Subject: Robot arms for college training benches

We equip the workshops of the state's vocational colleges. We want a small six-axis collaborative robot arm with a camera at its tool, for benches where trainees stand beside it without a fence. ISO 10218-1 applies. The contract goes to tender at 600 arms a year. Above 7,000 euros each, with camera but without controller, we can't award it.

The arm must handle 3 kg at its flange, gripper included, and turn every joint at 180° a second. With the tool pointing straight down and the flange 150 mm above the bench, it has to work from 250 to 530 mm from the base's centre. It should return to a taught point within 0.05 mm. Base and tool each need 300° of turn either way. One technician carries it between rooms, so 14 kg is the limit.

Our bench plates have four M6 threads on a 110 mm circle, at 45° to the bench's edge, and two 5 mm pins 110 mm apart, on a line 10 mm off centre. Our grippers fit ISO 9409-1-50-4-M6 and have an eight-pole M8 plug: 24 V, 1 A, two inputs, two outputs. The controller, from another lot, supplies 48 V DC at up to 15 A, a CAN bus, two stop lines and a gigabit camera port that feeds the camera over the same pair. The arm may draw 150 W on average.

The rooms are dusty and benches are wiped down wet: IP54. On our present machines loose leads get caught and torn off; that has to end. If power fails, the arm must hold itself and its load, and a teacher must be able to free a trapped hand. Our technicians must be able to exchange a failed drive with hand tools.

We understand that you turn, mill, grind, weld and assemble in house, and have regular suppliers for forgings, mouldings, extrusions, castings, pressings, sheet work, springs, circuit boards, heat treatment and coatings.

## Design

**Reaching the bench, and folding back over it**

The outer and inner working circles fix the links. I take 246 mm for the upper arm, 228 for the forearm and 117.5 for the wrist. With the tool down and the flange 150 mm up, the last joint's centre lies 104.5 mm above the shoulder. The two long links then reach √(474² − 104.5²) = 462 mm forward, the wrist adds 117.5, and the joints' sideways offsets leave 113. That makes √(580² + 113²) = 591 mm against 530.

At 250 mm, with the wrist still pointing outward, the elbow closes to about 36° between the links. With both links in one plane, as in a forked elbow, tubes of 36 and 28 mm radius would overlap for some 100 mm from the elbow. So the forearm runs beside the upper arm, 119.5 mm away, and the elbow may bend 175°. The price is a forearm with a right-angled bend at its root.

**What the joints must hold**

The longest lever from the shoulder axis to the flange is 474 + √(117.5² + 105²) = 632 mm. The load gives 29.4 N × 0.632 m = 18.6 N m. The moving arm, estimated at 8.4 kg with its centre 0.33 m out, adds 27. That is 46 N m at the shoulder. The same sum gives about 23 at the elbow and 7 at the first wrist joint. A jolt that doubles the payload's weight raises the shoulder to 64.

Returning within 0.05 mm at 632 mm means 0.27 arc minutes. A planetary gearbox with 3 arc minutes of play would give 0.55 mm, so I choose strain-wave gears, 100:1. They also leave room for a hollow shaft. The joints are rated at 52, 31 and 10 N m, with peaks of 107, 70 and 36.

One joint size throughout would be simplest to stock. But the large set of gear, bearing and motor weighs 985 g, against 653 for the elbow's and 424 for the wrist's. Six large ones add 2.0 kg before any heavier housing, and take 12.4 kg past the limit of 14. So there are three sizes: two large, one medium, three small. The price aim makes me share what can be shared. Rotor shaft, rotor bearings, most of the brake and the driver and encoder boards are the same in all six joints, which makes 3,600 shafts a year.

At 180°/s the motor turns 3,000 rpm. The large motor needs 52 / 100 / 0.68 = 0.76 N m, where 0.68 is the gear's assumed efficiency. Its rotor is 44 mm across and its iron 17 long, so the air-gap shear is 0.76 / (2π × 0.022² × 0.017) = 14.7 kPa. I allow 10 to 15 for a sealed motor cooled through its case. The elbow's motor has 13 mm of iron and works at about 13 kPa under its 23 N m. With 11 mm it would be at 15, with nothing in hand. At the 0.54 N m it is bought for it comes to 20, more than I allow: its maker must prove that rating, or I lower it.

**Letting go, and not letting go**

A friction brake that is lifted whole needs a strong coil, powered all day. I use a sprung pin that moves in between the four spokes of a wheel on the rotor. A small solenoid holds it back with 0.5 W, 3 W for the arm. The wheel sits between two dry linings and slips before the gear is overloaded: 2 × 0.35 × 85 N × 13.6 mm = 0.81 N m, or about 80 N m at the large joint, 1.7 times its load.

**Leads that can't be caught**

Outside leads are what the colleges want rid of. Slip rings for 15 A and a gigabit pair in six joints would strain the price, and 300° either way doesn't need them. So six loose cores and the camera's pair pass through each hollow shaft and twist in a polyamide sleeve. They are 3.4 and 1.8 mm across, 5.2 together in a bore of 6. Each joint has its own driver under its cap, so the six cores need carry only supply, CAN and stop lines. The camera's pair passes the drivers without a break and leaves the flange behind the camera's tab.

Contact force is judged from motor current. Torque sensors in six joints would cost too much.

**Shells and couplings**

The housings number 3,600 a year in three sizes. Milling such hollow shapes from solid would waste most of the block, so they are A356, gravity die cast round sand cores, with machined seats. Upper arm and forearm are made likewise. A tube with bonded ends could serve as the upper arm, but its ends differ, Ø92 and Ø82, and it would need two turned end pieces and two bonds. At the Ø72 waist with a 3.6 mm wall, 107 N m gives 107,000 / 12,600 = 8.5 MPa, against some 60 in fatigue for A356-T6, so strength doesn't set the wall.

Bolted flanges between joints would stand out beyond the barrels and collect dirt. Instead a plug enters a collar, held by radial M3 countersunk screws under an elastic ring. Tilted by 107 N m, the worst of sixteen screws carries 2 × 107 / (16 × 0.0415) = 322 N. An O-ring seals each coupling, a lip seal each turning gap and foam each cap.

Inside, the drive is a cartridge of turned aluminium pieces that centre each other. The caps are moulded polycarbonate. The camera sits on an 8.5 mm plate with the same bolt pattern as the flange, so a gripper goes over it with longer screws and a longer pin. The plate's centring recess is 6.5 mm deep, like the flange's. A 4 mm plate would have room for only 2.

**Building and exchanging**

Each drive is built on the bench: gear and output bearing first, then the motor, brake and encoders. It goes into its housing from the output end. Plate, solenoid and driver follow from the cap end, and the joint is tested. The arm is then joined from the base outward. The harness is plugged in under each cap, while the camera's lead is threaded through everything. To exchange a joint, a technician removes caps, slides back the elastic rings, or unbuttons the large ones, and undoes the radial screws. The camera's lead must also be drawn back out of that joint and all beyond it, whose couplings must be opened to free it from their bushes, and the arm calibrated afterwards.

**Check against the request**

- Payload 3 kg: met on rated torque at shoulder, elbow and first wrist joint: 46 of 52, 23 of 31 and 7 of 10 N m with the load's centre at the flange, about 48, 25 and 9 with it 100 mm further out. There shoulder and wrist have no more than a tenth in hand, so the estimated masses must first be worked out piece by piece. That last case takes the elbow's motor to 0.37 / (2π × 0.018² × 0.013) = 14 kPa, within the 15 I allow. With 11 mm of iron instead of 13 it would be 16. Its temperature is to be tested.
- 180°/s: met by the motors' rated speed of 3,000 rpm.
- 250 to 530 mm: the outer circle is met, with 591. The inner one needs 144° of the elbow's 175° with the wrist pointing outward; clearance with each gripper is to be tested.
- Return within 0.05 mm: to be tested.
- 300° of turn: met, with 360° either way, except in wrist poses where the camera would meet the arm. Can the colleges accept that? The limits lie in the controller; there are no hard stops to save the harness, and the encoders repeat after a full turn. Each joint must get a stop, a trailing one where it turns past a full circle.
- 14 kg: met, with 12.4.
- Tool pattern: met, with four M6 on 50 mm, on the flange itself and over the camera's plate, whose recess is as deep as the flange's 6.5 mm. The plate moves the gripper 8.5 mm out.
- Bench plate and M8 plug: met in fit, with four 6.6 mm holes on 110 mm at 45° and a 5 mm hole and slot 110 mm apart, 10 off centre, and in supply, but missed for the plug's two inputs and two outputs. Their circuits can't be settled until the colleges give their grippers' pole order, and say whether these switch to plus or to ground. The 24 V converter's heat at 1 A is to be tested.
- 48 V, 15 A: the shoulder at peak torque and full speed takes 107 × 3.14 / 0.68 / 48 = 10 A, so the controller must stagger the axes. The 150 W average is to be tested on a real cycle. CAN, both stop lines and the camera's pair have their poles in the foot's socket.
- IP54: to be tested.
- Loose leads: met for the arm's own, none of which lies outside between foot and camera, except where the camera's lead crosses a 2 mm gap behind its tab. The gripper's short lead stays outside, held by a clip on the camera's tab; its length is to be asked of the colleges, so that no loop can catch. Twisting life, above all of the data pair, is to be tested.
- Holding without power: met on torque, with 80, 45 and 20 N m against 48, 25 and 9. But the rotor may turn a quarter turn before a spoke meets the pin. That is 0.9°, or 10 mm at full stretch from the shoulder alone, and some slip follows. The colleges must say whether that drop is allowed; more spokes would shorten it. Catching a joint at full speed is to be tested.
- Freeing a hand: missed, and a weak spot. Pushing the base joint round at 0.6 m takes 80 / 0.6 = 133 N plus gear friction. Otherwise three cap screws come out and a finger on the solenoid frees the joint. Every cap must get a sealed button that presses the solenoid from outside, with no tools, sunk so deep that a knock can't drop the arm. Its shape has to be worked out: the solenoids' tails end 1 to 8 mm under the first five lids and 16 under the last, where the light, its board and its lead lie in the way. The arm must be held meanwhile.
- Exchange with hand tools: met for screws and plugs; the time is to be tested. Beside the port, the elastic ring between the first two joints has only 4.5 mm to slide back on, half its width. So the large rings are slit and come off sideways, and a T-shaped tongue buttons them shut. Whether it stays shut when the arm is wiped is to be tested.
- ISO 10218-1: to be assessed. In some wrist poses the camera can meet the arm, and near the ends of the elbow's travel the wrist can meet the shoulder. The controller must keep the arm out of both. How hard the arm presses on a person must be measured against ISO/TS 15066, and may limit its speed beside trainees.
- 7,000 euros: not costed; quotes for 600 a year are needed before the tender. Shared drive pieces, cast shells, twisting leads and the lack of torque sensors serve it.

The model below lacks the release buttons, the joints' stops and the circuits for the gripper's signals. I won't release it without them and measured contact forces.

design.py (build123d, millimetres) builds the pieces and their assembly, and ends with product, the parts list, where each made piece names the folder of its shop programs. Its other words: bodies: what moves as one, the first standing still; joins: how the copies of a body hold; joints: a tree, each at 0 in the pose drawn; stops: copies that meet at the end of a range; couples: gears, screws, belts and cables; followers: pushed along until they touch; springs: their two ends; cables: drawn only; order: each copy with the way it comes from, and how far; show: about six seconds of the product at work; stands: false if it is held, hung or bolted down; mounted: what a wall, door or bench holds; yearly: how many are made in a year; spec: the ratings, loads, sizes and flows of such a product; drives: what moves each axis; tools: tool points with their payload. Part 1 of 4:

FILE: design.py
import functools
import math
from collections import defaultdict
from dataclasses import dataclass

from build123d import *


# ---------------------------------------------------------------- axes and pose
SHOULDER_HEIGHT, UPPER_ARM, FOREARM = 150.55, 246, 228
SHOULDER_OFFSET, ELBOW_OFFSET, WRIST_OFFSET, TOOL_OFFSET = 115, 119.5, 117.5, 105
UPPER_LEAN, FORE_LEAN, WRIST_LEAN, TOOL_TILT = 41, -36, -90, 50  # degrees from plumb
RATIO, SPEED, PAYLOAD_KG = 100, 180, 3


@dataclass(frozen=True)
class Size:
    """One size of joint. Its z runs from the output toward the cap, and its side port points along +x."""

    name: str
    r: float  # radius at mouth and port
    bulge: float  # radius level with the port's axis
    tip: float  # radius at the top of the cap
    neck: float  # port's axis to the mouth
    top: float  # port's axis to the top of the cap
    port: float  # own axis to the port's seam ring
    seam: tuple  # height of the slanted seam: port side, far side
    edge: float  # rounding of the cap
    dish: float  # diameter of the cap's recess
    cap_circle: float
    cap_angles: tuple
    radials: int  # screws round a coupling
    spin: float  # turn of the motor and its boards against the port
    case: float  # pilot of the drive in the housing
    fixing: tuple  # drive to housing: circle, thread
    seal: float  # bore of the output seal
    roller: tuple  # crossed-roller bearing: outside, screw circle, inner ring
    output: tuple  # flange to inner ring: circle, thread
    frame: int  # catalogue size of the strain-wave gear
    spline: tuple  # circular spline: outside, width, screw circle, screws
    lip: tuple  # the circular spline's pilot: diameter, length
    cup: tuple  # flexspline: outside, length
    boss: tuple  # the flexspline's boss: bore, outside, dowel circle
    cup_screws: tuple  # flexspline to inner ring: circle, thread, screws
    motor: tuple  # stator outside, rotor outside
    stack: tuple  # the stator: length of its iron, height of its end turns
    torque: tuple  # N m: rated and peak at the joint, rated at the motor
    wave: tuple  # the brake's wave washer: thickness, free height, newtons
    slip: float  # N m at the rotor to which the brake's nut is set

    @property
    def plug(self):
        return 2 * self.r - 9

    @property
    def collar(self):
        return 2 * (self.r - RING_T)

    @property
    def mouth(self):
        return 2 * self.r - 4

    @property
    def room(self):
        return 2 * (self.r - HOUSING_WALL)

    @property
    def motor_z(self):
        """Back of the circular spline, from the mouth."""
        return ROLLER_W + self.cup[1]

    @property
    def seat_z(self):
        """Front of the circular spline, from the mouth."""
        return self.motor_z - self.spline[1]

    @property
    def lap_screw_z(self):
        """The radial screws between motor case and gear case, from the mouth."""
        return self.seat_z - self.lip[1] - LAP_SCREW_BACK

    @property
    def lap_z(self):
        """End of the motor case's skirt, from the mouth."""
        return self.lap_screw_z - LAP_SCREW_EDGE

    @property
    def lap(self):
        """The gear case's spigot where those screws enter it."""
        return self.spline[0] + LAP_RELIEF

    @property
    def stator_z(self):
        """Front of the stator's iron, from the back of the circular spline."""
        return COIL_END - sum(self.stack)

    @property
    def shield_z(self):
        """Top of the end shield, from the mouth."""
        return self.motor_z + MOTOR_L

    @property
    def seam_slope(self):
        return math.degrees(math.atan2(self.seam[0] - self.seam[1], 2 * self.r))


# The gear sets have the sizes of the cup type CSG-20, -17 and -14-2A
LARGE = Size("Large", 46, 47.5, 45, 54, 59, 52, (48.5, 31.5), 7, 62, 76, (0, 120, 240), radials=16, spin=35, case=76.4, fixing=(82, 3), seal=80, roller=(70, 64, 51), output=(42, 4),
             frame=20, spline=(70, 7.5, 62, 16), lip=(54, 3), cup=(51, 29), boss=(16, 32, 27), cup_screws=(24, 5, 8), motor=(70, 44), stack=(17, 4.5), torque=(52, 107, 0.76), wave=(0.5, 2, 85), slip=0.8)
MEDIUM = Size("Medium", 41, 42.4, 40, 54, 57.5, 47, (46, 30.5), 7, 54, 65, (0, 120, 240), radials=12, spin=35, case=66.4, fixing=(71.5, 3), seal=70, roller=(62, 56, 43), output=(35, 4),
              frame=17, spline=(60, 6.5, 54, 16), lip=(48, 2.5), cup=(43.4, 26.5), boss=(10, 27.2, 21.5), cup_screws=(19, 5, 6), motor=(60, 36), stack=(13, 5), torque=(31, 70, 0.54), wave=(0.4, 2.1, 48), slip=0.45)
SMALL = Size("Small", 34.5, 35, 33.4, 65.5, 48.5, 43, (36.5, 6), 6, 46, 54, (45, 180, 315), radials=8, spin=0, case=56, fixing=(60, 2.5), seal=59, roller=(55, 49, 36), output=(29, 3),
             frame=14, spline=(50, 6, 44, 8), lip=(38, 2), cup=(35.6, 23.5), boss=(11, 23, 18.5), cup_screws=(17, 4, 6), motor=(50, 30), stack=(11, 5), torque=(10, 36, 0.33), wave=(0.3, 2.1, 21), slip=0.2)
JOINT_SIZES = (LARGE, LARGE, MEDIUM, SMALL, SMALL, SMALL)

# ---------------------------------------------------------------- threads and fits
PITCH = {2: 0.4, 2.5: 0.45, 3: 0.5, 4: 0.7, 5: 0.8, 6: 1}
CLEAR = {2: 2.4, 2.5: 2.9, 3: 3.4, 4: 4.5, 5: 5.5, 6: 6.6}
HEAD = {2: (3.8, 1.5), 2.5: (4.5, 2), 3: (5.5, 2.5), 4: (7, 3), 5: (8.5, 4), 6: (10, 5)}  # ISO 4762: head, key
SUNK_HEAD, SUNK_BELOW = 6.72, 0.2  # ISO 10642 M3, and how far it lies under a round face
PLAY, GLUE_GAP, LEAD_IN, BREAK = 0.03, 0.04, 0.5, 0.3
BEARING_GRIP, PIN_GRIP, RUBBER_GRIP, LIP_GRIP = 0.01, 0.02, 0.3, 0.8  # interference on the diameter
BEARING_PLAY = 0.02  # of a bearing ring that must be free to slide
SEALING_WASHERS, WASHER_T = {2: (1.95, 4.5), 2.5: (2.45, 4.8)}, 0.5  # captive under screw heads on an outer wall
DRILL_POINT = 140

# ---------------------------------------------------------------- couplings: a plug in a collar, under a seam ring
RING_W, RING_T, RING_GRIP, RUN_GAP = 9, 1.2, 0.6, 0.3
# The large rings are slit along this line, round a T-shaped tongue that buttons them shut: between the first two joints there is no room to slide one back
RING_SLIT, RING_LOCK = 0.2, ((-2.5, 1), (-2.5, -3.5), (0.5, -3.5), (0.5, -2), (2.5, -2), (2.5, -7), (0.5, -7), (0.5, -5.5), (-2.5, -5.5), (-2.5, -10))
KEY_PIN, KEY_OUT, KEY_SLOT = (3, 8), 3, (3.05, 6.2)
RADIAL_THREAD, RADIAL_Z = 6, -4.7  # at peak torque each screw of a coupling bears some 320 N
PLUG_CORD, PLUG_BEVEL = 1, 1.4  # an output flange's bevel squeezes an O-ring by a fifth into the collar's corner, inboard of screws and key
NOSE_TAPER = 30  # degrees; a link's plug has a rebate for that O-ring, and the tapered nose within it passes the ring's bore and centres it

# ---------------------------------------------------------------- housing and cap
HOUSING_WALL, CROTCH_R, PLUG_LEDGE = 3.2, 4, 2.5
SHOULDER_Z, SHOULDER_W, FIXING_THREAD = 16, 10, 6  # where the drive is bolted
DOWEL, DOWEL_DEPTH = (2.5, 8), 4.5
CAP_WALL, DISH_DEPTH, CAP_SCREW, WELL_D, WELL_BOSS, WELL_FLOOR, DRAFT = 2.5, 1.5, 2.5, 5, 7.2, 2.5, 0.6
SEAM_GAP, CAP_SKIRT = 0.4, 0.9
GASKET_T, GASKET_SET, GASKET_W = 3, 2, 3.2  # foam behind the cap's skirt; its squeeze of 1 takes up the 0.26 by which the cap's seat strays
LAMP_TOP, LAMP_T, LAMP_DECK, LAMP_SEAT, LAMP_BUTTON = 65, 3.5, 55, 61, (19, 25)
LAMP_BOARD, LAMP_SCREWS = (45, 22), ((17, 0), (-17, 0))
LAMP_SOCKETS, LAMP_WINDOW = ((0, -17.5), (0, 17.5)), 9  # the light board's sockets, for its lead and for the button's, hang through the deck

# ---------------------------------------------------------------- drive, from the mouth inward
ROLLER_W, ROLLER_OUTER_Z, ROLLER_PILOT, ROLLER_THREAD, ROLLER_GLAND = 13, 3.5, 2.5, 7.3, 6
CASE_SCREWS, OUTPUT_HOLES, DOWEL_OUT = 8, 12, 2.8  # one of the output's places takes a dowel; the one opposite stays blank, so that a flange turned the wrong way can't be screwed down
DOWEL_SLOT, OUTPUT_DOWEL_DEPTH = (4, KEY_SLOT[0]), 4.5  # the pilot centres the output flange, and the dowel only clocks it, in a radial slot: length, width; how deep the dowel is pressed
SEAL_Z, SEAL_W, SKIRT_H = 0.8, 4, 5.5
FLANGE_WEB, FLANGE_BORE, BUSH, BUSH_FLARE = 4, 16, (3.2, 18, 1), 1  # the bush that grips the harness and the camera's lead: the harness's bore, collar, its height
CASE_FLANGE_Z, CASE_GROOVE_Z, CORD, GROOVE_DEPTH, GROOVE_W = 9, 18.5, 1, 0.8, 1.3
SPLINE_SCREW, SPLINE_POCKET = 14, (5.9, 3.4)
LAP_SCREW_BACK, LAP_SCREW_EDGE, LAP_SCREW_ANGLES = 2.2, 4.5, (45, 180, 315)  # uneven, so that the motor goes on one way only
# Where the skirt has those screws' holes it is wider than the spline's O-ring; beyond them a ramp of 22 degrees squeezes the ring. The ramp's ends lie so far before the spline
LAP_RELIEF, LAP_RAMP, LAP_GAP = 0.8, (2.4, 1.4), 0.2
CUP_WALL, CUP_BOSS_T, CLAMP_T, CUP_SCREW = 0.4, 3, 2.5, 12
TUBE_BORE, TUBE_TAPER, TUBE_NOSE_Z, SLEEVE, SLEEVE_Z = 7.1, (0.8, 1.2), 5, (6, 7), -2  # the taper leads the tube into its seal: off the diameter, length

# From the back of the circular spline
MOTOR_L, MOTOR_WALL, COIL_END, COIL_GAP, STATOR_LEDGE, AIR_GAP = 39.5, 9.5, 31, 0.5, 0.6, 0.4
ROTOR_SEAT_Z, MAGNET_OVER = (14.5, 28.5), 0.5  # the magnets reach past the stator's iron at each end
BALL_BOSS, ROTOR_RELIEF = 31, 32  # the large and medium motors' end turns lie in a well round the front bearing's boss; the large rotor is hollowed to pass that boss, the medium one to pass the shaft's collar
BALL, TUBE_BALL, ROTOR_SEAL = (17, 26, 5), (9, 14, 4.5), (17, 23, 3)  # 6803, 679 and a lip seal: bore, outside, width
TUBE_SEAL = (9, 13, 3)  # in the rotor shaft's nose; it runs on the output shaft and keeps the grease out of the bore between them
FRONT_BALL_Z, PRELOAD, PRELOAD_T = 5.5, (23.2, 25.8, 0.4), 1  # the front bearing floats on a wave spring: bore, outside, thickness
SHAFT_BORE, CAM_SEAT, CAM_L, CAM_FLAT, ROTOR_SEAT, ROTOR_COLLAR, ABUTMENT = 11.5, 16, 9, 0.7, 22, 24.5, 19.6
SHAFT_NOSE, CAM_CLIP = 11.5, (15.2, 1.1, 1)  # DIN 471 16: groove, its width, thickness

# From the top of the end shield
SHIELD_T, SHIELD_RIM, SHIELD_LIP, SHIELD_SCREW_Z, SHIELD_SCREW_ANGLES = 8, 1, 23.6, -5.2, (105, 190, 330)  # uneven, so that the shield goes on one way only
REAR_BALL_Z, BALL_RING = -6, (23, 27.2, 1.1, 1.3)  # the rear bearing locates the rotor; its retaining ring: bore, outside, thickness, groove's width
BALL_FLOAT, BALL_RING_GAP = 0.05, 4  # between that bearing and its ring, and between the ring's ends
BALL_GROOVE_Z = REAR_BALL_Z - BALL_FLOAT - BALL_RING[2]  # the flank that takes the gear's thrust; the groove's spare width lies under the bearing's edge
HUB_FLANGE, HUB_SEAT, HUB_PILOT, HUB_LIP, HUB_Z = 30, 24, 16, 12.4, (0.4, 1.6, 8.1, 10.2)  # heights: under and over the flange, top of the seat, top of the pilot
SHAFT_END, SET_SCREW_Z, SET_FLAT = 4.9, 3.3, 0.9
# The brake's clutch, from the hub's flange up: lining, wheel, lining, thrust washer on two flats, wave washer, nut
WHEEL_T, WHEEL_ROOT, WHEEL_TIP, WHEEL_BORE, SPOKES, SPOKE_W = 1, 30, 38.4, HUB_SEAT + 0.2, 4, 5
LINING, THRUST_T, HUB_FLATS, WAVE, WAVE_GAP = (WHEEL_BORE, WHEEL_ROOT, 0.5), 0.8, 22, (24.4, 29.6), 1  # bore, outside, thickness
NUT_PITCH, NUT_T, NUT_HOLES, NUT_TRAVEL = 0.5, 2.2, (1.4, 4), 0.3  # M24 x 0.5; holes for a pin spanner: size, count; it is set so far either way
BRAKE_AT, PIN_D, PIN_Z, PIN_BORE, PIN_STROKE, PIN_HOLE, PIN_VENT = (20, 229), 7, (-6, 1.5), (4, 6.5), 2, 7, 2  # the vent lies inside the spring
SPRING_D, SPRING_WIRE, SPRING_FREE = 3.5, 0.25, 12
SOLENOID_AT, SOLENOID_D, SOLENOID_Z, SOLENOID_HEX, PLUNGER = (21.5, BRAKE_AT[1]), 12, (6.4, 23.4), 1.5, (2, 5, 6, 1)  # plunger: rod, armature, pole, lid
RELEASE_D, RELEASE_H = 3, 1  # the plunger's tail, by which a finger frees the brake
WAVE_PRESS, LEAD_HOLE, LEAD_AT, GROMMET = 0.15, 4, (22, 16), (3.1, 6, 0.8)
# Two magnetic nonius discs face the encoder board, the rotor's from below and the output's from above; an iC-MU reads each. Their fields die out within 2 mm
DISC_D, DISC_T, DISC_HUB, HEAD_T, HEAD_GAP = 30, 1.3, 10.6, 0.9, 0.4
POLE_PAIRS, POLE_W, TRACK_PITCH = 32, 1.28, 3.6  # the master track; the nonius track lies inside it, and has one pair less
# The shield's wall is milled away along arcs, and leaves three posts for the plate and two lower ones for the encoder board
POST_R, POST_WALL, POST_ANGLES, POST_THREAD = 24, (41, 55.6), (66, 198, 298), 6.5
POST_CUTTER, POST_GAPS, READER_STEP = 10, ((-41, 41), (107, 111), (147, 176), (219, 278)), (88, 147)
READER_T, READER_D, READER_BORE, READER_LOBE, READER_ANGLES, READER_THREAD = 1.2, 30, 11.6, (27, 81, 137), (88, 129), 5.5
READER_Z = HUB_Z[2] + DISC_T + HEAD_GAP + HEAD_T
DISC_Z = READER_Z + READER_T + HEAD_T + HEAD_GAP
TUBE_END = DISC_Z + DISC_T
BOARD_T, PLATE_Z, PLATE_T, SPACER_T, PAD_T = 1.6, 15, 3, 2, 1.25  # the bridge's transistors, 1 high, squeeze the pad by a fifth
PLATE_TOP = PLATE_Z + PLATE_T
DRIVER_Z = PLATE_TOP + SPACER_T
DRIVER_D, PLATE_D, PLATE_BORE, CHORD, EAR_R, SPACER_HOLE = 57, 57, 12, 16, 3.5, 4.2
PAD_AT, PAD = (1, 13.2), (24, 9)
CAN_R, CAN_ANGLES, CAN_NOTCH = 21.7, (155, 269), 11.6  # the DC link's two capacitors hang through the plate
BUS_PLUG, MOTOR_PLUG, SIGNAL_PLUG = (11, 13, 5), (11, 12, 5), (5, 8, 3)  # mated: length, width, height
BRAKE_PLUG, LAMP_PLUG, LIGHT_PLUG = (5, 3.2, 3), (5, 4.8, 3), (7, 4.8, 3)
# The harness leaves the hollow shaft in a free bend through a slot in the driver, and is tied down before its plug
HARNESS_D, HARNESS_BEND, HARNESS_ANGLE, HARNESS_SLOT, TIE_R, TIE, TIE_HOLE = 3.4, 11, 155, (-2.5, 9.5, 6), 13.5, (1.8, 0.8), 2.2
# Mouth of each plug on the driver: x, y, the way it faces
PORT_MOUTH, MOTOR_MOUTH, TUBE_MOUTH, READER_MOUTH = (17.5, -7.2, 0), (17.5, 7.2, 0), (-15, 7, HARNESS_ANGLE + 180), (-8.1, 23.6, 109)
BRAKE_MOUTH, LAMP_MOUTH = (-1, -23, 270), (4, -23, 270)  # only axis 6 has the lamp's socket fitted
POWER_Z, SIGNAL_Z = DRIVER_Z + BOARD_T + BUS_PLUG[2] / 2, DRIVER_Z + BOARD_T + SIGNAL_PLUG[2] / 2

# ---------------------------------------------------------------- the camera's lead: one shielded pair, beside the harness from the base to the camera
PAIR_D, PAIR_BEND, PAIR_BORE = 1.8, 6.5, 1.6  # the bore grips it, in bushes and grommet
HARNESS_OFF, PAIR_OFF = -1, 1.7  # the two lie so far off the axis in bush and sleeve
PAIR_Z, PAIR_LEAN, PAIR_TIE_AT = 26, 25, 12  # it crosses the driver between bus and motor socket, and is tied to the harness so far from the bus plug
PAIR_THREAD, PAIR_HEX, PAIR_PLUG = (5, 0.5, 5), (6, 2), (4, 7.5)  # its sockets: thread, pitch, length; across flats, height. Its plugs pass the sleeves: diameter, height when mated
FEED_SOCKET_AT, FEED_LOBE = (12.5, 45), 7.5
# It leaves the flange by a grommet at the foot of a well behind the bracket's tab; the well lets it bend aside while the bracket's pilot goes in
PAIR_PORT_Z, PAIR_PORT_ANGLE, PAIR_WELL, PAIR_HOLE, PAIR_GROMMET, TAB_HOLE = 16.5, 270, (9, 8), 5, (7, 1, 3.5), 7.5  # grommet: head, its height, length of the stem
MODULE_MOUTH, MODULE_PLUG = (10.5, -1), (4.8, 5, 3)  # on the camera module's back

# ---------------------------------------------------------------- base
BASE_D, BASE_SKIRT, BASE_CONE, BASE_BLEND, BASE_WALL = 129, 20, 75, 20, 4.5
BASE_RIM = (8, 28)  # width and height; it is wide enough to land on the pins if the base is turned the wrong way
BASE_TOP = SHOULDER_HEIGHT - LARGE.neck
BOLT_CIRCLE, BOLT_WELL, BOLT_SEAT, BOLT_BOSS = 110, 12, 14, 20
LIP_CIRCLE, LIP_D, LIP_Z = 121, 10, 31.5  # a ball cut takes the knife edge off each well's mouth
BASE_PIN, BASE_PIN_AT, BASE_PIN_DEPTH, BASE_SLOT = 5, (10, 55), 10, 8
INLET_THREAD, INLET_CBORE, INLET_BORE, INLET_Z, INLET_L = (12, 1), (14, 1.8), 9, 8, 18  # the socket in the foot
INLET_SIGNALS, INLET_PAIR = (45, 75, 105, 135), (3, -2.6)  # its four small pins, and the camera pair's shield: diameter, place
DECK_Z, DECK_T, FEED_X, FEED, FEED_CIRCLE, FEED_FLANGE = 57, 5, -20, 16, 24, (30, 2.5)  # the sealed way through the deck
TONGUE_W, TONGUE_T = 31, 2  # a pad under the deck, from the feed-through to the far wall
FEED_GASKET, FEED_Z, FEED_ENDS = 1, DECK_Z + DECK_T + 0.8, (-10, 5.5)

# ---------------------------------------------------------------- links
LINK_WALL, LINK_PLUG_WALL = 3.6, 6.5
UPPER_ROWS = ((LARGE.port + RING_W, LARGE.r), (88, 41), (140, 36), (170, 38), (UPPER_ARM - MEDIUM.port - RING_W, MEDIUM.r))  # along the arm, radius
ELBOW_X = MEDIUM.neck - ELBOW_OFFSET  # end of the forearm's collar
WRIST_Z = FOREARM - SMALL.port - RING_W
# Sections of the forearm: a point inside the bend, one outside it, half the width
FORE_ROWS = (
    ((ELBOW_X + RING_W, MEDIUM.r), (ELBOW_X + RING_W, -MEDIUM.r), MEDIUM.r),
    ((-50, 41), (-44, -41), 41),
    ((-44, 41.2), (-29, -39.5), 40.5),
    ((-39, 42), (-13, -35), 39),
    ((-35, 43.5), (2, -26.5), 37),
    ((-32, 46), (14, -14), 34.5),
    ((-30, 49.5), (22, 2), 32),
    ((-28.8, 54), (26.5, 21), 30),
    ((-28.3, 61), (28, 43), 28.7),
    ((-28.2, 73), (28.2, 67), 28.2),
    ((-28.5, 92), (28.5, 92), 28.5),
    ((-29.3, 114), (29.3, 114), 29.3),
    ((-30.7, 136), (30.7, 136), 30.7),
    ((-32.5, 157), (32.5, 157), 32.5),
    ((-SMALL.r, WRIST_Z), (SMALL.r, WRIST_Z), SMALL.r),
)

# ---------------------------------------------------------------- tool flange, ISO 9409-1-50-4-M6; z = 0 is its face
TOOL_L, TOOL_D, TOOL_SPIGOT, TOOL_RECESS, TOOL_CIRCLE, TOOL_THREAD, TOOL_PIN = TOOL_OFFSET - SMALL.neck, 68, (63, 6), (31.5, 6.5), 50, 8, (6, 6)
TOOL_ROOM, TOOL_FLOOR, TOOL_PIN_AT = 42, 10, (0, TOOL_CIRCLE / 2)
TOOL_BOARD, TOOL_BOARD_CIRCLE, TOOL_BOARD_ANGLES, TOOL_BOARD_THREAD, TOOL_PLUG_R = 41, 35.4, (30, 135, 290), 5, 14
TOOL_BUS_AT = (4.5, -4.2, 111)  # the upright bus socket: x, y, the way that its lead leaves
BUTTON_Z, BUTTON_ANGLES, SOCKET_ANGLE, BUTTON_THREAD, BUTTON_WELL = 17.5, (97, 173), 225, (8, 0.75), (13, 3)

# ---------------------------------------------------------------- camera, in the flange's frame; it lies toward -y
BRACKET_T, BRACKET_W, BRACKET_TAB, BRACKET_SCREWS, BRACKET_SCREW_Z = 8.5, 39, (-36, -42, 22), (-10, 10), 15
BRACKET_DISH, BRACKET_PILOT, BRACKET_BLEND = TOOL_RECESS[1], 3, 9  # a gripper's boss finds the flange's full depth
CLIP_HOLE_Z, CLIP_THREAD = 5, 6  # in each end of the tab, for a clip that holds a tool's lead
LEAD_CLIP = (6, 1, 6, 7.5)  # that clip, on the end beside the tool socket: bore, thickness of a leaf, width, from screw to lead
CAMERA_W, CAMERA_H, CAMERA_L, CAMERA_FRONT, CAMERA_CORNER, CAMERA_SCALLOP, CAMERA_EDGE = 57, 45, 58, -26, 12, 12, 3
# Where the tool points along axis 4, camera and angled plug can meet that joint; the controller keeps axis 6 out of 60 to 120 degrees there
CAMERA_Y = BRACKET_TAB[1] - CAMERA_H / 2
CAMERA_ROOM, CAMERA_BACK, CAMERA_SOCKET, MODULE_SCREWS = (46, 36, 1.5), 3, (12, 14, 9), 22
RING_LIGHT = (23, 30, 2.5)
BEZEL_T, BEZEL_BORE, BEZEL_RIM, LENS_RING, WINDOW = 3, 29, 2, (39, 1.5), (26, 1.1)
GATE_ROOM = 0.6  # the lens ring's spigot ends so far short of the ring light, for the stub of its gate
CAMERA_SOCKET_AT, CAMERA_SOCKET_HEX = (7, -11), (16, 3)


# ================================================================ helpers
def polar(r, angle):
    return r * math.cos(math.radians(angle)), r * math.sin(math.radians(angle))


def circle_angles(count, half=False):
    return [(k + 0.5 * half) * 360 / count for k in range(count)]


def on_circle(d, angles):
    return [polar(d / 2, a) for a in angles]


def corners(profile):
    """(radius, z) of a turned profile whose points are (diameter, z) or (diameter, z, chamfer)."""
    points, out = [Vector(p[0] / 2, p[1]) for p in profile], []
    for k, (p, given) in enumerate(zip(points, profile)):
        beside = (points[k - 1], points[(k + 1) % len(points)])
        out += [p + (q - p).normalized() * given[2] for q in beside] if len(given) > 2 else [p]
    return [(round(p.X, 4), round(p.Y, 4)) for p in out]


def half_section(profile):
    return Face(Wire.make_polygon([(r, 0, z) for r, z in corners(profile)]))


def spun(profile):
    return Solid.revolve(half_section(profile), 360, Axis.Z)


def band(inside, outside, z0, z1):
    return [(inside, z0), (outside, z0), (outside, z1), (inside, z1)]


def point_length(d):
    return d / 2 / math.tan(math.radians(DRILL_POINT / 2))


def core_depth(d, depth):
    return depth + 2 * PITCH[d]


def tapped(d, depth):
    """A blind thread with its core hole, from z = 0 downward."""
    core, end = d - PITCH[d], core_depth(d, depth)
    return spun([(0, 0.5), (d, 0.5), (d, -depth), (core, -depth), (core, -end), (0, -end - point_length(core))])


def reamed(d, depth):
    """A blind reamed hole with its pilot hole, from z = 0 downward."""
    pilot = round(d - 0.2, 1)
    return spun([(0, 0.5), (d, 0.5), (d, -depth), (pilot, -depth), (pilot, -depth - 0.6), (0, -depth - 0.6 - point_length(pilot))])


def bored(d, depth):
    return spun(band(0, d, -depth, 0.5))


def countersunk(depth):
    top = SUNK_HEAD + 2 * SUNK_BELOW
    return spun([(0, 0.5), (top + 1, 0.5), (CLEAR[3], (CLEAR[3] - top) / 2), (CLEAR[3], -depth), (0, -depth)])


def radial(d, z, angle):
    """A place on a cylinder, with its z pointing outward."""
    return Rot(0, 0, angle) * Pos(d / 2, 0, z) * Rot(0, 90, 0)


def above(points, z):
    return [Pos(x, y, z) for x, y in points]


def below(points, z):
    return [Pos(x, y, z) * Rot(180, 0, 0) for x, y in points]


def coupling_places(s, d):
    """The radial screws of a coupling. Its z = 0 is the collar's end, +z points out of the collar, and the key pin lies on +x."""
    return [radial(d, RADIAL_Z, a) for a in circle_angles(s.radials, half=True)]


def collar_cuts(s):
    """Countersunk holes and the key slot of a collar."""
    slot = Solid.make_box(6, KEY_SLOT[0], KEY_SLOT[1] + 1, Plane((s.plug / 2 - 1, -KEY_SLOT[0] / 2, -KEY_SLOT[1])))
    return [countersunk(4.5).moved(p) for p in coupling_places(s, s.collar)] + [slot]


def plug_cuts(s, through=False):
    """Radial threads and the key pin's hole of a plug."""
    thread = bored(3, LINK_PLUG_WALL + 1) if through else tapped(3, RADIAL_THREAD)
    seat = bored(KEY_PIN[0] - PIN_GRIP, LINK_PLUG_WALL + 1) if through else reamed(KEY_PIN[0] - PIN_GRIP, KEY_PIN[1] - KEY_OUT)
    return [thread.moved(p) for p in coupling_places(s, s.plug)] + [seat.moved(radial(s.plug, -RING_W / 2, 0))]


def collar_profile(s):
    return [(s.plug, -RING_W), (s.collar, -RING_W), (s.collar, 0), (s.plug, 0, LEAD_IN)]


def moved(place, solids):
    return [solid.moved(place) for solid in solids]


# ================================================================ housings and caps
def skin_radius(s, z):
    """The barrel is one arc through mouth, bulge and tip."""
    arc = Edge.make_three_point_arc((s.r, -s.neck), (s.bulge, 0), (s.tip, s.top))
    return arc.arc_center.X + math.sqrt(arc.radius**2 - (z - arc.arc_center.Y) ** 2)


def barrel_section(s, z0, z1, wall=0.0, edge=0.0, dish=False):
    with BuildSketch(Plane.XZ) as sketch:
        with BuildLine():
            side = [(skin_radius(s, z) - wall, z) for z in (z0, (z0 + z1) / 2, z1)]
            rim = s.dish / 2 + wall / 3
            lid = [(rim, z1), (rim - 2 * DISH_DEPTH, z1 - DISH_DEPTH), (0, z1 - DISH_DEPTH)] if dish else [(0, z1)]
            ThreePointArc(*side)
            Polyline(side[2], *lid, (0, z0), side[0])
        make_face()
        if edge:
            fillet(sketch.vertices().group_by(Axis.Y)[-1].sort_by(Axis.X)[-1], edge)
    return sketch.sketch


def seam_plane(s, lift=0.0):
    return Plane(Pos(0, 0, sum(s.seam) / 2) * Rot(0, -s.seam_slope, 0) * Pos(0, 0, lift))


def port_place(s):
    """The coupling of a housing's side port."""
    return Location(Plane((s.port + RING_W, 0, 0), x_dir=(0, 0, 1), z_dir=(1, 0, 0)))


@functools.cache
def housing_skin(s, z0, z1, reach):
    """Barrel and side port as one solid."""
    with BuildPart() as skin:
        revolve(barrel_section(s, z0, z1).rotate(Axis.Z, 180), Axis.Z)
        with BuildSketch(Plane.YZ):
            Circle(s.r)
        extrude(amount=reach)
        fillet(skin.edges(Select.NEW), CROTCH_R)
    return skin.part


def housing_room(s, stock=0.0, beyond=0.0):
    """The inside: mouth, the shoulder that carries the drive, the room under the cap and the way through the port. With stock, it is the casting's core."""
    mouth_z, shoulder = RUN_GAP - s.neck - beyond, SHOULDER_Z - s.neck
    back, mouth, pilot = shoulder + SHOULDER_W, s.mouth - 2 * stock, s.case - 2 * stock
    steps = [(mouth, mouth_z), (mouth, shoulder - 2 * stock, 1.5), (pilot, shoulder - stock)] if stock else [(mouth + 2 * LEAD_IN, mouth_z), (mouth, mouth_z + LEAD_IN), (mouth, shoulder), (pilot, shoulder, BREAK)]
    with BuildPart() as room:
        with BuildSketch(Plane.YZ):
            Circle(s.plug / 2 - PLUG_LEDGE)
        extrude(amount=s.port + RING_W + beyond)
        revolve(half_section([(0, -s.neck), (2 * s.r + 1, -s.neck), (2 * s.r + 1, back + 1, 2), (0, back + 6)]), Axis.Z, mode=Mode.SUBTRACT)
        revolve(half_section([(0, mouth_z), *steps, (pilot, back - stock), (s.room, back + (s.room - s.case) / 2), (s.room, s.top + beyond), (0, s.top + beyond)]), Axis.Z)
    return room.part


def fixing_points(s):
    return on_circle(s.fixing[0], circle_angles(CASE_SCREWS, half=True))


def dowel_point(s):
    return polar(s.fixing[0] / 2, 180)


@functools.cache
def make_housing(s):
    shoulder = SHOULDER_Z - s.neck
    with BuildPart() as housing:
        add(housing_skin(s, RUN_GAP - s.neck, s.top, s.port))
        split(bisect_by=seam_plane(s), keep=Keep.BOTTOM)
        add(housing_room(s), mode=Mode.SUBTRACT)
        add(spun(collar_profile(s)).moved(port_place(s)))
        add(moved(port_place(s), collar_cuts(s)), mode=Mode.SUBTRACT)
        with Locations(*below(fixing_points(s), shoulder)):
            add(tapped(s.fixing[1], FIXING_THREAD), mode=Mode.SUBTRACT)
        with Locations(*below([dowel_point(s)], shoulder)):
            add(reamed(DOWEL[0] - PIN_GRIP, DOWEL_DEPTH), mode=Mode.SUBTRACT)
    return housing.part


def cap_points(s):
    return on_circle(s.cap_circle, s.cap_angles)


def well_z(s):
    """Where the cap's three wells stand on the board plate."""
    return s.shield_z + PLATE_TOP - s.neck


def drafted(d, z0, z1):
    """A boss or hole that widens upward."""
    return spun([(0, z0), (d, z0), (d + 2 * (z1 - z0) * math.tan(math.radians(DRAFT)), z1), (0, z1)])


def cap_top(s, lamp):
    return LAMP_TOP - LAMP_T if lamp else s.top


@functools.cache
def cap_body(s, lamp, wall=0.0):
    """A cap's outside or, with a wall, its inside; both run on past the seam."""
    top = cap_top(s, lamp)
    with BuildPart() as body:
        if lamp:
            revolve(barrel_section(s, -wall, LAMP_DECK - wall if wall else top, wall, wall / 2), Axis.Z)
        else:
            revolve(barrel_section(s, -wall, top - wall, wall, s.edge - wall, dish=True), Axis.Z)
        if lamp and not wall:  # the light board's recess
            with BuildSketch(Plane.XZ) as recess:
                Polygon(*corners([(0, LAMP_DECK), (LAMP_SEAT - 0.6, LAMP_DECK), (LAMP_SEAT, top), (0, top)]), align=None)
                fillet(recess.vertices().group_by(Axis.Y)[0].sort_by(Axis.X)[-1], CAP_WALL / 2)
            revolve(axis=Axis.Z, mode=Mode.SUBTRACT)
            with Locations(*LAMP_SCREWS):
                add(spun([(0, LAMP_DECK), (5.2, LAMP_DECK), (5, LAMP_DECK + SPACER_T), (0, LAMP_DECK + SPACER_T)]))
    return body.part


@functools.cache
def cap_bosses(s, lamp):
    """Each screw well's boss, with the rib that ties it to the wall."""
    x, top = s.cap_circle / 2, cap_top(s, lamp)
    with BuildPart() as bosses:
        for angle in s.cap_angles:
            foot = max(sum(s.seam) / 2 + polar(s.r, angle)[0] * math.tan(math.radians(s.seam_slope)) + GASKET_T + 1.5, well_z(s) + 1)
            rib = Solid.make_loft([Wire.make_rect(8, w, Plane((x + 4, 0, z))) for z, w in ((foot, 4.6), (top, 5.2))], ruled=True)
            add(moved(Rot(0, 0, angle), [drafted(WELL_BOSS, well_z(s), top).moved(Pos(x, 0, 0)), rib]))
        add(cap_body(s, lamp, CAP_WALL / 2), mode=Mode.INTERSECT)
    return bosses.part


def cap_holes(s, lamp):
    """The screw wells; in the last cap also the ways for the button and the light board's sockets, and two pilot holes for tapping screws."""
    floor, top = well_z(s) + WELL_FLOOR, LAMP_DECK + CAP_WALL / 2 if lamp else s.top + 1
    well = drafted(WELL_D, floor, top).fuse(spun(band(0, CLEAR[CAP_SCREW], well_z(s), floor)))
    more = (((0, 0), LAMP_BOARD[1]), *((p, LAMP_WINDOW) for p in LAMP_SOCKETS), *((p, 1.7) for p in LAMP_SCREWS)) if lamp else ()
    return [well.moved(Pos(*p)) for p in cap_points(s)] + [drafted(d, LAMP_DECK - CAP_WALL, LAMP_DECK + 3).moved(Pos(*p)) for p, d in more]


@functools.cache
def cap_rebate(s, lamp):
    """The gasket's room behind the skirt."""
    return split(cap_body(s, lamp, CAP_SKIRT), seam_plane(s, GASKET_SET), Keep.BOTTOM, mode=Mode.PRIVATE)


@functools.cache
def make_cap(s, lamp=False):
    with BuildPart() as cap:
        add(cap_body(s, lamp))
        split(bisect_by=seam_plane(s, SEAM_GAP), keep=Keep.TOP)
        add(cap_rebate(s, lamp), mode=Mode.SUBTRACT)
        add(cap_body(s, lamp, CAP_WALL), mode=Mode.SUBTRACT)
        add(cap_bosses(s, lamp))
        add(cap_holes(s, lamp), mode=Mode.SUBTRACT)
    return cap.part


@functools.cache
def make_light_ring():
    foot, r = LAMP_TOP - LAMP_T, skin_radius(SMALL, LAMP_TOP - LAMP_T)
    with BuildPart() as ring:
        with BuildSketch(Plane.XZ) as sketch:
            bore, spigot = LAMP_BUTTON[0] / 2, LAMP_SEAT / 2 - 0.1
            Polygon((bore, LAMP_TOP - 2), (spigot - 2, LAMP_TOP - 2), (spigot - 1.7, foot - 2), (spigot - 0.1, foot - 2), (spigot, foot), (r, foot), (r - 0.1, LAMP_TOP), (bore, LAMP_TOP), align=None)
            fillet(sketch.vertices().group_by(Axis.Y)[-1].sort_by(Axis.X)[-1], 3)
        revolve(axis=Axis.Z)
        with Locations(*above(cap_points(SMALL), LAMP_TOP)):
            Hole(WELL_D / 2)
    return ring.part


def gasket_axes(s):
    """Half axes of a cap gasket's outer and inner edge."""
    long, short = sum(skin_radius(s, z) for z in s.seam) / 2, skin_radius(s, sum(s.seam) / 2)
    a, b = round((long - CAP_SKIRT) / math.cos(math.radians(s.seam_slope)) - 0.2, 1), round(short - CAP_SKIRT - 0.2, 1)
    return (a, b), (a - GASKET_W, b - GASKET_W)


def gasket_place(s):
    """On the housing's rim, in the middle of the skirt."""
    slope, (near, far) = math.radians(s.seam_slope), (skin_radius(s, z) for z in s.seam)
    return Location(seam_plane(s, (GASKET_SET - GASKET_T) / 2)) * Pos(GASKET_SET / 2 * math.tan(slope) + (near - far) / 2 / math.cos(slope), 0, 0)


@functools.cache
def make_gasket(s):
    with BuildPart() as gasket:
        with BuildSketch():
            outer, inner = gasket_axes(s)
            Ellipse(*outer)
            Ellipse(*inner, mode=Mode.SUBTRACT)
        extrude(amount=GASKET_T)
    return gasket.part


def seam_ring_profile(s):
    bore = s.collar - RING_GRIP
    return [(bore, 0.1 - RING_W), (2 * s.r, 0.1 - RING_W, BREAK), (2 * s.r, -0.1, BREAK), (bore, -0.1)]


@functools.cache
def make_seam_ring(s):
    with BuildPart() as ring:
        revolve(half_section(seam_ring_profile(s)), Axis.Z)
        if s is LARGE:  # the slit lies opposite the key, between two screws
            for (y0, z0), (y1, z1) in zip(RING_LOCK, RING_LOCK[1:]):
                with Locations((-s.r, (y0 + y1) / 2, (z0 + z1) / 2)):
                    Box(4, abs(y1 - y0) + RING_SLIT, abs(z1 - z0) + RING_SLIT, mode=Mode.SUBTRACT)
    return ring.part


# ================================================================ base, links and tool end
def base_bolts(circle=BOLT_CIRCLE):
    return on_circle(circle, circle_angles(4, half=True))


def base_pins():
    return [(BASE_PIN_AT[0], side * BASE_PIN_AT[1]) for side in (1, -1)]


def feed_screws():
    return [(FEED_X + x, y) for x, y in on_circle(FEED_CIRCLE, circle_angles(4))]


def base_hollow():
    """The room under the deck, less the bosses for bolts and pins and the feed-through's pad."""
    with BuildPart() as hollow:
        slope = (BASE_D - 2 * LARGE.r) / (BASE_CONE - BASE_SKIRT)
        rim, deck = BASE_D - 2 * BASE_RIM[0], BASE_D - 2 * BASE_WALL - 2 - slope * (DECK_Z - BASE_SKIRT)
        revolve(half_section([(0, -3), (rim, -3), (rim - 1.5, BASE_RIM[1]), (deck, DECK_Z, 2), (0, DECK_Z)]), Axis.Z)
        with Locations(*above(base_bolts(), 0)):
            add(spun([(0, -4), (BOLT_BOSS - 2, -4), (BOLT_BOSS + 2, DECK_Z + 1), (0, DECK_Z + 1)]), mode=Mode.SUBTRACT)
        with Locations(*above(base_pins(), 0)):
            add(spun([(0, -4), (BASE_SLOT + 6, -4), (BASE_SLOT + 10, DECK_Z + 1), (0, DECK_Z + 1)]), mode=Mode.SUBTRACT)
        with BuildSketch(Plane.XY.offset(DECK_Z - TONGUE_T)):
            SlotCenterPoint((-BASE_D / 2, 0), (FEED_X, 0), TONGUE_W)
        extrude(amount=TONGUE_T + 1, taper=-10, mode=Mode.SUBTRACT)
    return hollow.part


def base_section():
    """Skirt, cone and neck run into each other in blends."""
    neck, ledge = BASE_TOP - RING_W, LARGE.plug - 2 * PLUG_LEDGE
    profile = [(0, 0), (BASE_D, 0), (BASE_D - 1, BASE_SKIRT), (2 * LARGE.r + 0.6, BASE_CONE), (2 * LARGE.r, neck), (ledge, neck), (ledge - 2, DECK_Z + DECK_T, 2), (0, DECK_Z + DECK_T)]
    with BuildSketch(Plane.XZ) as sketch:
        Polygon(*corners(profile), align=None)
        fillet(sketch.vertices().filter_by(lambda v: round(v.Y, 3) in (BASE_SKIRT, BASE_CONE)), BASE_BLEND)
    return sketch.sketch


@functools.cache
def make_base():
    with BuildPart() as base:
        revolve(base_section(), Axis.Z)
        add(base_hollow(), mode=Mode.SUBTRACT)
        with Locations((0, 0, BASE_TOP)):
            add(spun(collar_profile(LARGE)))
            add(collar_cuts(LARGE), mode=Mode.SUBTRACT)
        with Locations(*above(base_bolts(), BASE_CONE)):
            add(bored(BOLT_WELL, BASE_CONE - BOLT_SEAT), mode=Mode.SUBTRACT)
        with Locations(*above(base_bolts(LIP_CIRCLE), LIP_Z)):
            Sphere(LIP_D / 2, mode=Mode.SUBTRACT)
            Cylinder(LIP_D / 2, BASE_CONE, align=(Align.CENTER, Align.CENTER, Align.MIN), mode=Mode.SUBTRACT)
        with Locations(*below(base_bolts(), 0)):
            add(bored(CLEAR[6], BOLT_SEAT), mode=Mode.SUBTRACT)
        hole, slot = base_pins()
        with Locations(*below([hole], 0)):
            add(reamed(BASE_PIN, BASE_PIN_DEPTH), mode=Mode.SUBTRACT)
        with BuildSketch():
            with Locations(slot):
                SlotOverall(BASE_SLOT, BASE_PIN, rotation=90)
        extrude(amount=BASE_PIN_DEPTH, mode=Mode.SUBTRACT)
        with Locations(radial(BASE_D, INLET_Z, 0)):
            add([bored(INLET_THREAD[0], BASE_RIM[0] + 2), bored(*INLET_CBORE)], mode=Mode.SUBTRACT)
        with Locations((FEED_X, 0, DECK_Z + DECK_T)):
            Hole(FEED / 2 + 0.25, DECK_T + TONGUE_T)
        with Locations(*above(feed_screws(), DECK_Z + DECK_T)):
            Hole(1.5, DECK_T + TONGUE_T)
    return base.part


def upper_couplings():
    return (LARGE, Pos(0, 0, UPPER_ROWS[0][0])), (MEDIUM, Pos(0, 0, UPPER_ROWS[-1][0]) * Rot(180, 0, 0))


def link_nose(s):
    """The nose inside a link's O-ring: diameter at its root, height."""
    return s.plug - 2 * GROOVE_W, GROOVE_DEPTH - RUN_GAP

def link_plug_profile(s):
    """A link's end stops on the collar; its plug keeps clear of the collar's floor, and the flat of its rebate presses the greased O-ring onto that floor."""
    bore, (root, height), end = s.plug - 2 * LINK_PLUG_WALL, link_nose(s), RUN_GAP - RING_W
    tip = root - 2 * height * math.tan(math.radians(NOSE_TAPER))
    return [(bore, end), (tip, end), (root, end + height), (s.plug - PLAY, end + height, BREAK), (s.plug - PLAY, 0), (bore, 0)]


def upper_arm_section():
    (z0, r0), (z1, r1) = UPPER_ROWS[0], UPPER_ROWS[-1]
    bores = [s.plug / 2 - LINK_PLUG_WALL for s in (LARGE, MEDIUM)]
    with BuildSketch(Plane.XZ) as sketch:
        with BuildLine():
            outside = Spline(*[(r, z) for z, r in UPPER_ROWS])
            inner = [outside @ t - Vector(LINK_WALL, 0) for t in (0.1, 0.3, 0.5, 0.7, 0.92)]
            Spline(*inner)
            Polyline((r0, z0), (bores[0], z0), (bores[0], z0 + 3), inner[0])
            Polyline((r1, z1), (bores[1], z1), (bores[1], z1 - 3), inner[-1])
        make_face()
    return sketch.sketch


@functools.cache
def make_upper_arm():
    with BuildPart() as arm:
        revolve(upper_arm_section(), Axis.Z)
        for s, place in upper_couplings():
            add(spun(link_plug_profile(s)).moved(place))
            add(moved(place, plug_cuts(s, through=True)), mode=Mode.SUBTRACT)
    return arm.part


def fore_couplings():
    """The collar at the elbow and the plug at the wrist."""
    return Location(Plane((ELBOW_X, 0, 0), x_dir=(0, 0, 1), z_dir=(-1, 0, 0))), Pos(0, 0, WRIST_Z) * Rot(180, 0, 0)


@functools.cache
def forearm_body(hollow=False):
    """The forearm's outside, or its core, which narrows toward collar and plug."""
    walls = [MEDIUM.r - MEDIUM.plug / 2 + PLUG_LEDGE, 5, *[LINK_WALL] * (len(FORE_ROWS) - 4), 4.5, SMALL.r - SMALL.plug / 2 + LINK_PLUG_WALL]
    wires = []
    for (inner, outer, half), wall in zip(FORE_ROWS, walls):
        a, b = Vector(inner[0], 0, inner[1]), Vector(outer[0], 0, outer[1])
        plane = Plane((a + b) / 2, x_dir=a - b, z_dir=(a - b).cross(Vector(0, 1, 0)))
        wires.append(Wire([Edge.make_ellipse(max((a - b).length / 2, half) - wall * hollow, half - wall * hollow, plane)]))
    return Solid.make_loft(wires)


@functools.cache
def make_forearm():
    elbow, wrist = fore_couplings()
    with BuildPart() as arm:
        add(forearm_body())
        add(forearm_body(hollow=True), mode=Mode.SUBTRACT)
        add([spun(collar_profile(MEDIUM)).moved(elbow), spun(link_plug_profile(SMALL)).moved(wrist)])
        add(moved(elbow, collar_cuts(MEDIUM)) + moved(wrist, plug_cuts(SMALL, through=True)), mode=Mode.SUBTRACT)
    return arm.part


def tool_points():
    return on_circle(TOOL_CIRCLE, circle_angles(4, half=True))


def tool_board_points():
    return on_circle(TOOL_BOARD_CIRCLE, TOOL_BOARD_ANGLES)


def pair_port(depth=0):
    """On the flange's side, facing the bracket's tab."""
    return radial(TOOL_D - 2 * depth, PAIR_PORT_Z, PAIR_PORT_ANGLE)


def tool_flange_profile():
    (spigot, length), (recess, depth), neck = TOOL_SPIGOT, TOOL_RECESS, TOOL_L - RING_W
    return [(0, depth), (recess, depth), (recess, 0, 1), (spigot - 0.02, 0, LEAD_IN), (spigot - 0.02, length), (TOOL_D, length + (TOOL_D - spigot) / 2), (TOOL_D, neck), (SMALL.collar, neck),
            (SMALL.collar, TOOL_L), (SMALL.plug, TOOL_L, LEAD_IN), (SMALL.plug, neck), (TOOL_ROOM, neck, BREAK), (TOOL_ROOM, TOOL_FLOOR), (0, TOOL_FLOOR)]


@functools.cache
def make_tool_flange():
    with BuildPart() as flange:
        revolve(half_section(tool_flange_profile()), Axis.Z)
        with Locations((0, 0, TOOL_L)):
            add(collar_cuts(SMALL), mode=Mode.SUBTRACT)
        with Locations(*below(tool_points(), 0)):
            add(tapped(6, TOOL_THREAD), mode=Mode.SUBTRACT)
        with Locations(*below([TOOL_PIN_AT], 0)):
            add(reamed(*TOOL_PIN), mode=Mode.SUBTRACT)
        with Locations(*above(tool_board_points(), TOOL_FLOOR)):
            add(tapped(2, TOOL_BOARD_THREAD), mode=Mode.SUBTRACT)
        with Locations(*[radial(TOOL_D, BUTTON_Z, a) for a in (*BUTTON_ANGLES, SOCKET_ANGLE)]):
            add([bored(*BUTTON_WELL), bored(BUTTON_THREAD[0], (TOOL_D - TOOL_ROOM) / 2 + 1)], mode=Mode.SUBTRACT)
        with Locations(pair_port()):
            add([bored(*PAIR_WELL), bored(PAIR_HOLE, (TOOL_D - TOOL_ROOM) / 2 + 1)], mode=Mode.SUBTRACT)
    return flange.part


def bracket_outline():
    with BuildSketch() as sketch:
        Circle(TOOL_SPIGOT[0] / 2)
        Rectangle(BRACKET_W, -BRACKET_TAB[1], align=(Align.CENTER, Align.MAX))
        fillet(sketch.vertices().filter_by(lambda v: BRACKET_TAB[1] + 1 < v.Y < -1), BRACKET_BLEND)
    return sketch.sketch


def tab_screws(y, z):
    """The two screws between bracket and camera, on a face that looks toward +y."""
    return [Pos(x, y, BRACKET_SCREW_Z - z) * Rot(-90, 0, 0) for x in BRACKET_SCREWS]


def tab_port(y, z):
    """The way of the camera's lead, between those screws."""
    return Pos(0, y, PAIR_PORT_Z - z) * Rot(-90, 0, 0)


def clip_holes():
    return [Pos(0, sum(BRACKET_TAB[:2]) / 2) * radial(BRACKET_W, CLIP_HOLE_Z, a) for a in circle_angles(2)]


@functools.cache
def make_camera_bracket():
    near, far, height = BRACKET_TAB
    with BuildPart() as bracket:
        extrude(bracket_outline(), -BRACKET_T)
        with Locations((0, (near + far) / 2, 0)):
            Box(BRACKET_W, near - far, height, align=(Align.CENTER, Align.CENTER, Align.MIN))
        revolve(half_section([(0, 0), (TOOL_RECESS[0] - PLAY, 0), (TOOL_RECESS[0] - PLAY, BRACKET_PILOT), (0, BRACKET_PILOT)]), Axis.Z)
        with Locations((0, 0, BRACKET_DISH - BRACKET_T)):
            Cylinder(TOOL_RECESS[0] / 2, BRACKET_DISH, align=(Align.CENTER, Align.CENTER, Align.MAX), mode=Mode.SUBTRACT)
        with Locations(*tool_points()):
            Hole(CLEAR[6] / 2, BRACKET_T)
        with Locations(TOOL_PIN_AT):
            Hole(TOOL_PIN[0] / 2, BRACKET_T)
        with Locations(*tab_screws(near, 0)):
            add(countersunk(near - far), mode=Mode.SUBTRACT)
        with Locations(tab_port(near, 0)):
            add(bored(TAB_HOLE, near - far), mode=Mode.SUBTRACT)
        with Locations(*clip_holes()):
            add(tapped(3, CLIP_THREAD), mode=Mode.SUBTRACT)
    return bracket.part


def camera_outline():
    """Round shoulders away from the flange, two scallops toward it."""
    with BuildSketch() as sketch:
        Rectangle(CAMERA_W, CAMERA_H)
        fillet(sketch.vertices().group_by(Axis.Y)[0], CAMERA_CORNER)
        with Locations(*[(side * (CAMERA_W / 2 + 4), CAMERA_H / 2 + 4) for side in (1, -1)]):
            Circle(CAMERA_SCALLOP + 3, mode=Mode.SUBTRACT)
        fillet(sketch.vertices().filter_by(lambda v: v.Y > 0), CAMERA_EDGE + 0.5)
    return sketch.sketch


def camera_room():
    width, height, shift = CAMERA_ROOM
    with BuildSketch() as sketch:
        with Locations((0, -shift)):
            RectangleRounded(width, height, 10)
    return sketch.sketch


def module_points():
    return [(x * MODULE_SCREWS / 2, y * MODULE_SCREWS / 2) for x, y in ((1, 1), (-1, -1))]


@functools.cache
def make_camera_shell():
    with BuildPart() as shell:
        extrude(camera_outline().moved(Pos(0, 0, BEZEL_T)), CAMERA_L - BEZEL_T)
        fillet(shell.edges().group_by(Axis.Z)[-1], CAMERA_EDGE)
        extrude(camera_room(), CAMERA_L - CAMERA_BACK, mode=Mode.SUBTRACT)
        with Locations(*above([CAMERA_SOCKET_AT], CAMERA_L)):
            Hole(CAMERA_SOCKET[0] / 2, CAMERA_BACK)
        with Locations(*above(module_points(), CAMERA_L)):
            Hole(CLEAR[2] / 2, CAMERA_BACK)
        with Locations(*tab_screws(CAMERA_H / 2, CAMERA_FRONT)):
            add(bored(3, 7), mode=Mode.SUBTRACT)
        with Locations(tab_port(CAMERA_H / 2, CAMERA_FRONT)):
            add(bored(PAIR_THREAD[0], 7), mode=Mode.SUBTRACT)
    return shell.part


@functools.cache
def make_camera_bezel():
    with BuildPart() as bezel:
        extrude(camera_outline(), BEZEL_T)
        with BuildSketch(Plane.XY.offset(BEZEL_T)):
            add(camera_room())
            offset(amount=-0.1)
            add(offset(camera_room(), -1.4, mode=Mode.PRIVATE), mode=Mode.SUBTRACT)
        extrude(amount=BEZEL_RIM)
        with Locations(Rot(180, 0, 0)):
            CounterBoreHole(BEZEL_BORE / 2, LENS_RING[0] / 2 + 0.1, LENS_RING[1], BEZEL_T)
    return bezel.part


def lens_ring_profile():
    (d, t), (glass, seat), spigot, back = LENS_RING, WINDOW, BEZEL_BORE - 0.2, BEZEL_T - GATE_ROOM
    return [(glass + 0.1, 0), (d, 0, BREAK), (d, t), (spigot, t), (spigot, back, BREAK), (glass - 2, back), (glass - 2, seat), (glass + 0.1, seat)]


@functools.cache
def make_lens_ring():
    with BuildPart() as ring:
        revolve(half_section(lens_ring_profile()), Axis.Z)
    return ring.part


def output_flange_profile(s):
    """z = 0 is the mouth: a plug for the next collar, and a skirt for the lip seal."""
    plug, front, web = s.plug - PLAY, -RING_W, -ROLLER_PILOT - FLANGE_WEB
    skirt, pocket = max(s.seal - 4, s.roller[0] + 0.8), s.plug - 19
    return [(FLANGE_BORE, web, LEAD_IN), (pocket, web), (pocket, front, BREAK), (plug, front, PLUG_BEVEL), (plug, 0), (s.seal, 0), (s.seal, SKIRT_H, LEAD_IN), (skirt, SKIRT_H),
            (skirt, 0), (s.roller[2] + PLAY, 0, BREAK), (s.roller[2] + PLAY, -ROLLER_PILOT), (FLANGE_BORE, -ROLLER_PILOT, LEAD_IN)]


def output_points(s):
    return on_circle(s.output[0], [a for a in circle_angles(OUTPUT_HOLES) if a % 180])


def output_dowel_point(s):
    return polar(s.output[0] / 2, 0)


@functools.cache
def make_output_flange(s):
    with BuildPart() as flange:
        revolve(half_section(output_flange_profile(s)), Axis.Z)
        with Locations(*output_points(s)):
            Hole(CLEAR[s.output[1]] / 2)
        with BuildSketch():
            with Locations(output_dowel_point(s)):
                SlotOverall(*DOWEL_SLOT)
        extrude(amount=-RING_W, mode=Mode.SUBTRACT)
        add(plug_cuts(s), mode=Mode.SUBTRACT)
    return flange.part


def gear_case_profile(s):
    """It pilots the crossed-roller bearing in front and the circular spline behind; the motor case slides over its spigot and the O-ring in the spigot's step."""
    bore, gland, lip, lip_z = s.cup[0] + 1, s.roller[2] + ROLLER_GLAND, s.lip[0] + BEARING_PLAY, s.seat_z - s.lip[1] - 0.1
    flange, body, spigot, pilot = s.mouth - 0.4, s.case - PLAY, s.spline[0], s.roller[0] + BEARING_PLAY
    foot, top = (s.seat_z - before - LAP_GAP for before in LAP_RAMP)
    return [(bore, ROLLER_W + GROOVE_DEPTH), (gland, ROLLER_W + GROOVE_DEPTH), (gland, ROLLER_W), (pilot, ROLLER_W), (pilot, CASE_FLANGE_Z, BREAK), (flange, CASE_FLANGE_Z, BREAK), (flange, SHOULDER_Z, BREAK),
            (body, SHOULDER_Z), (body, s.lap_z, LEAD_IN), (s.lap, s.lap_z), (s.lap, foot), (spigot, top), (spigot, s.seat_z - GROOVE_W),
            (spigot - 2 * GROOVE_DEPTH, s.seat_z - GROOVE_W), (spigot - 2 * GROOVE_DEPTH, s.seat_z), (lip, s.seat_z, BREAK), (lip, lip_z), (bore, lip_z)]


def roller_points(s):
    return on_circle(s.roller[1], circle_angles(CASE_SCREWS))


def spline_points(s):
    return on_circle(s.spline[2], circle_angles(s.spline[3], half=True))


def spline_thread(s):
    return SPLINE_SCREW - s.spline[1] + 1


def lap_wall(s):
    return (s.lap - s.cup[0] - 1) / 2


def lap_screw_places(d, z):
    return [radial(d, z, a) for a in LAP_SCREW_ANGLES]


@functools.cache
def make_gear_case(s):
    with BuildPart() as case:
        revolve(half_section(gear_case_profile(s)), Axis.Z)
        revolve(half_section(band(s.case - 2 * GROOVE_DEPTH, s.case, CASE_GROOVE_Z, CASE_GROOVE_Z + GROOVE_W)), Axis.Z, mode=Mode.SUBTRACT)
        with Locations(*fixing_points(s)):
            Hole(CLEAR[s.fixing[1]] / 2)
        with Locations(dowel_point(s)):
            Hole(DOWEL[0] / 2 + 0.05)
        with Locations(*below(roller_points(s), ROLLER_W)):
            add(tapped(3, ROLLER_THREAD), mode=Mode.SUBTRACT)
        with Locations(*above(spline_points(s), s.seat_z)):
            add(tapped(3, spline_thread(s)), mode=Mode.SUBTRACT)
        with Locations(*lap_screw_places(s.lap, s.lap_screw_z)):
            add(bored(3, lap_wall(s) + 1), mode=Mode.SUBTRACT)
    return case.part


def coil_well(s):
    """The ring that is sunk into the motor case's wall for the front end turns: inside, outside, floor. A short motor needs none."""
    floor = s.stator_z - s.stack[1] - COIL_GAP
    return (BALL_BOSS, s.motor[0] + GLUE_GAP - 2 * STATOR_LEDGE, floor) if floor < MOTOR_WALL else None


def motor_case_profile(s):
    """z = 0 bears on the circular spline."""
    outside, stator, skirt, front, end = s.case - 0.4, s.motor[0] + GLUE_GAP, s.spline[0] + BEARING_PLAY, s.lap_z + 0.2 - s.motor_z, MOTOR_L - SHIELD_RIM
    ball, floor = BALL[1] + BEARING_PLAY, FRONT_BALL_Z - PRELOAD_T
    seal_z, relief, (foot, top) = floor - ROTOR_SEAL[2], s.lap + 2 * PLAY, (-s.spline[1] - before for before in LAP_RAMP)
    ledge = [(stator - 2 * STATOR_LEDGE, z) for z in (s.stator_z, MOTOR_WALL) if s.stator_z > MOTOR_WALL]
    return [(BALL[0] + 2, 0.5), (s.cup[0] + 1, 0.5), (s.cup[0] + 1, 0), (skirt, 0), (skirt, top), (relief, foot), (relief, front, LEAD_IN), (outside, front, BREAK), (outside, end, BREAK),
            (stator, end, LEAD_IN), (stator, s.stator_z), *ledge, (ball, MOTOR_WALL, BREAK), (ball, floor), (ROTOR_SEAL[1], floor, BREAK), (ROTOR_SEAL[1], seal_z), (BALL[0] + 2, seal_z)]


def shield_screw_places(d, z):
    return [radial(d, z + SHIELD_SCREW_Z, a) for a in SHIELD_SCREW_ANGLES]


def motor_case_screw_places(s):
    """Radial screws into the gear case and into the end shield."""
    return lap_screw_places(s.case - 0.4, s.lap_screw_z - s.motor_z) + [Rot(0, 0, s.spin) * p for p in shield_screw_places(s.case - 0.4, MOTOR_L)]


@functools.cache
def make_motor_case(s):
    with BuildPart() as case:
        revolve(half_section(motor_case_profile(s)), Axis.Z)
        if well := coil_well(s):
            revolve(half_section(band(*well, MOTOR_WALL)), Axis.Z, mode=Mode.SUBTRACT)
        with Locations(*below(spline_points(s), 0)):
            add(bored(*SPLINE_POCKET), mode=Mode.SUBTRACT)
        with Locations(*motor_case_screw_places(s)):
            add(countersunk(5), mode=Mode.SUBTRACT)
    return case.part
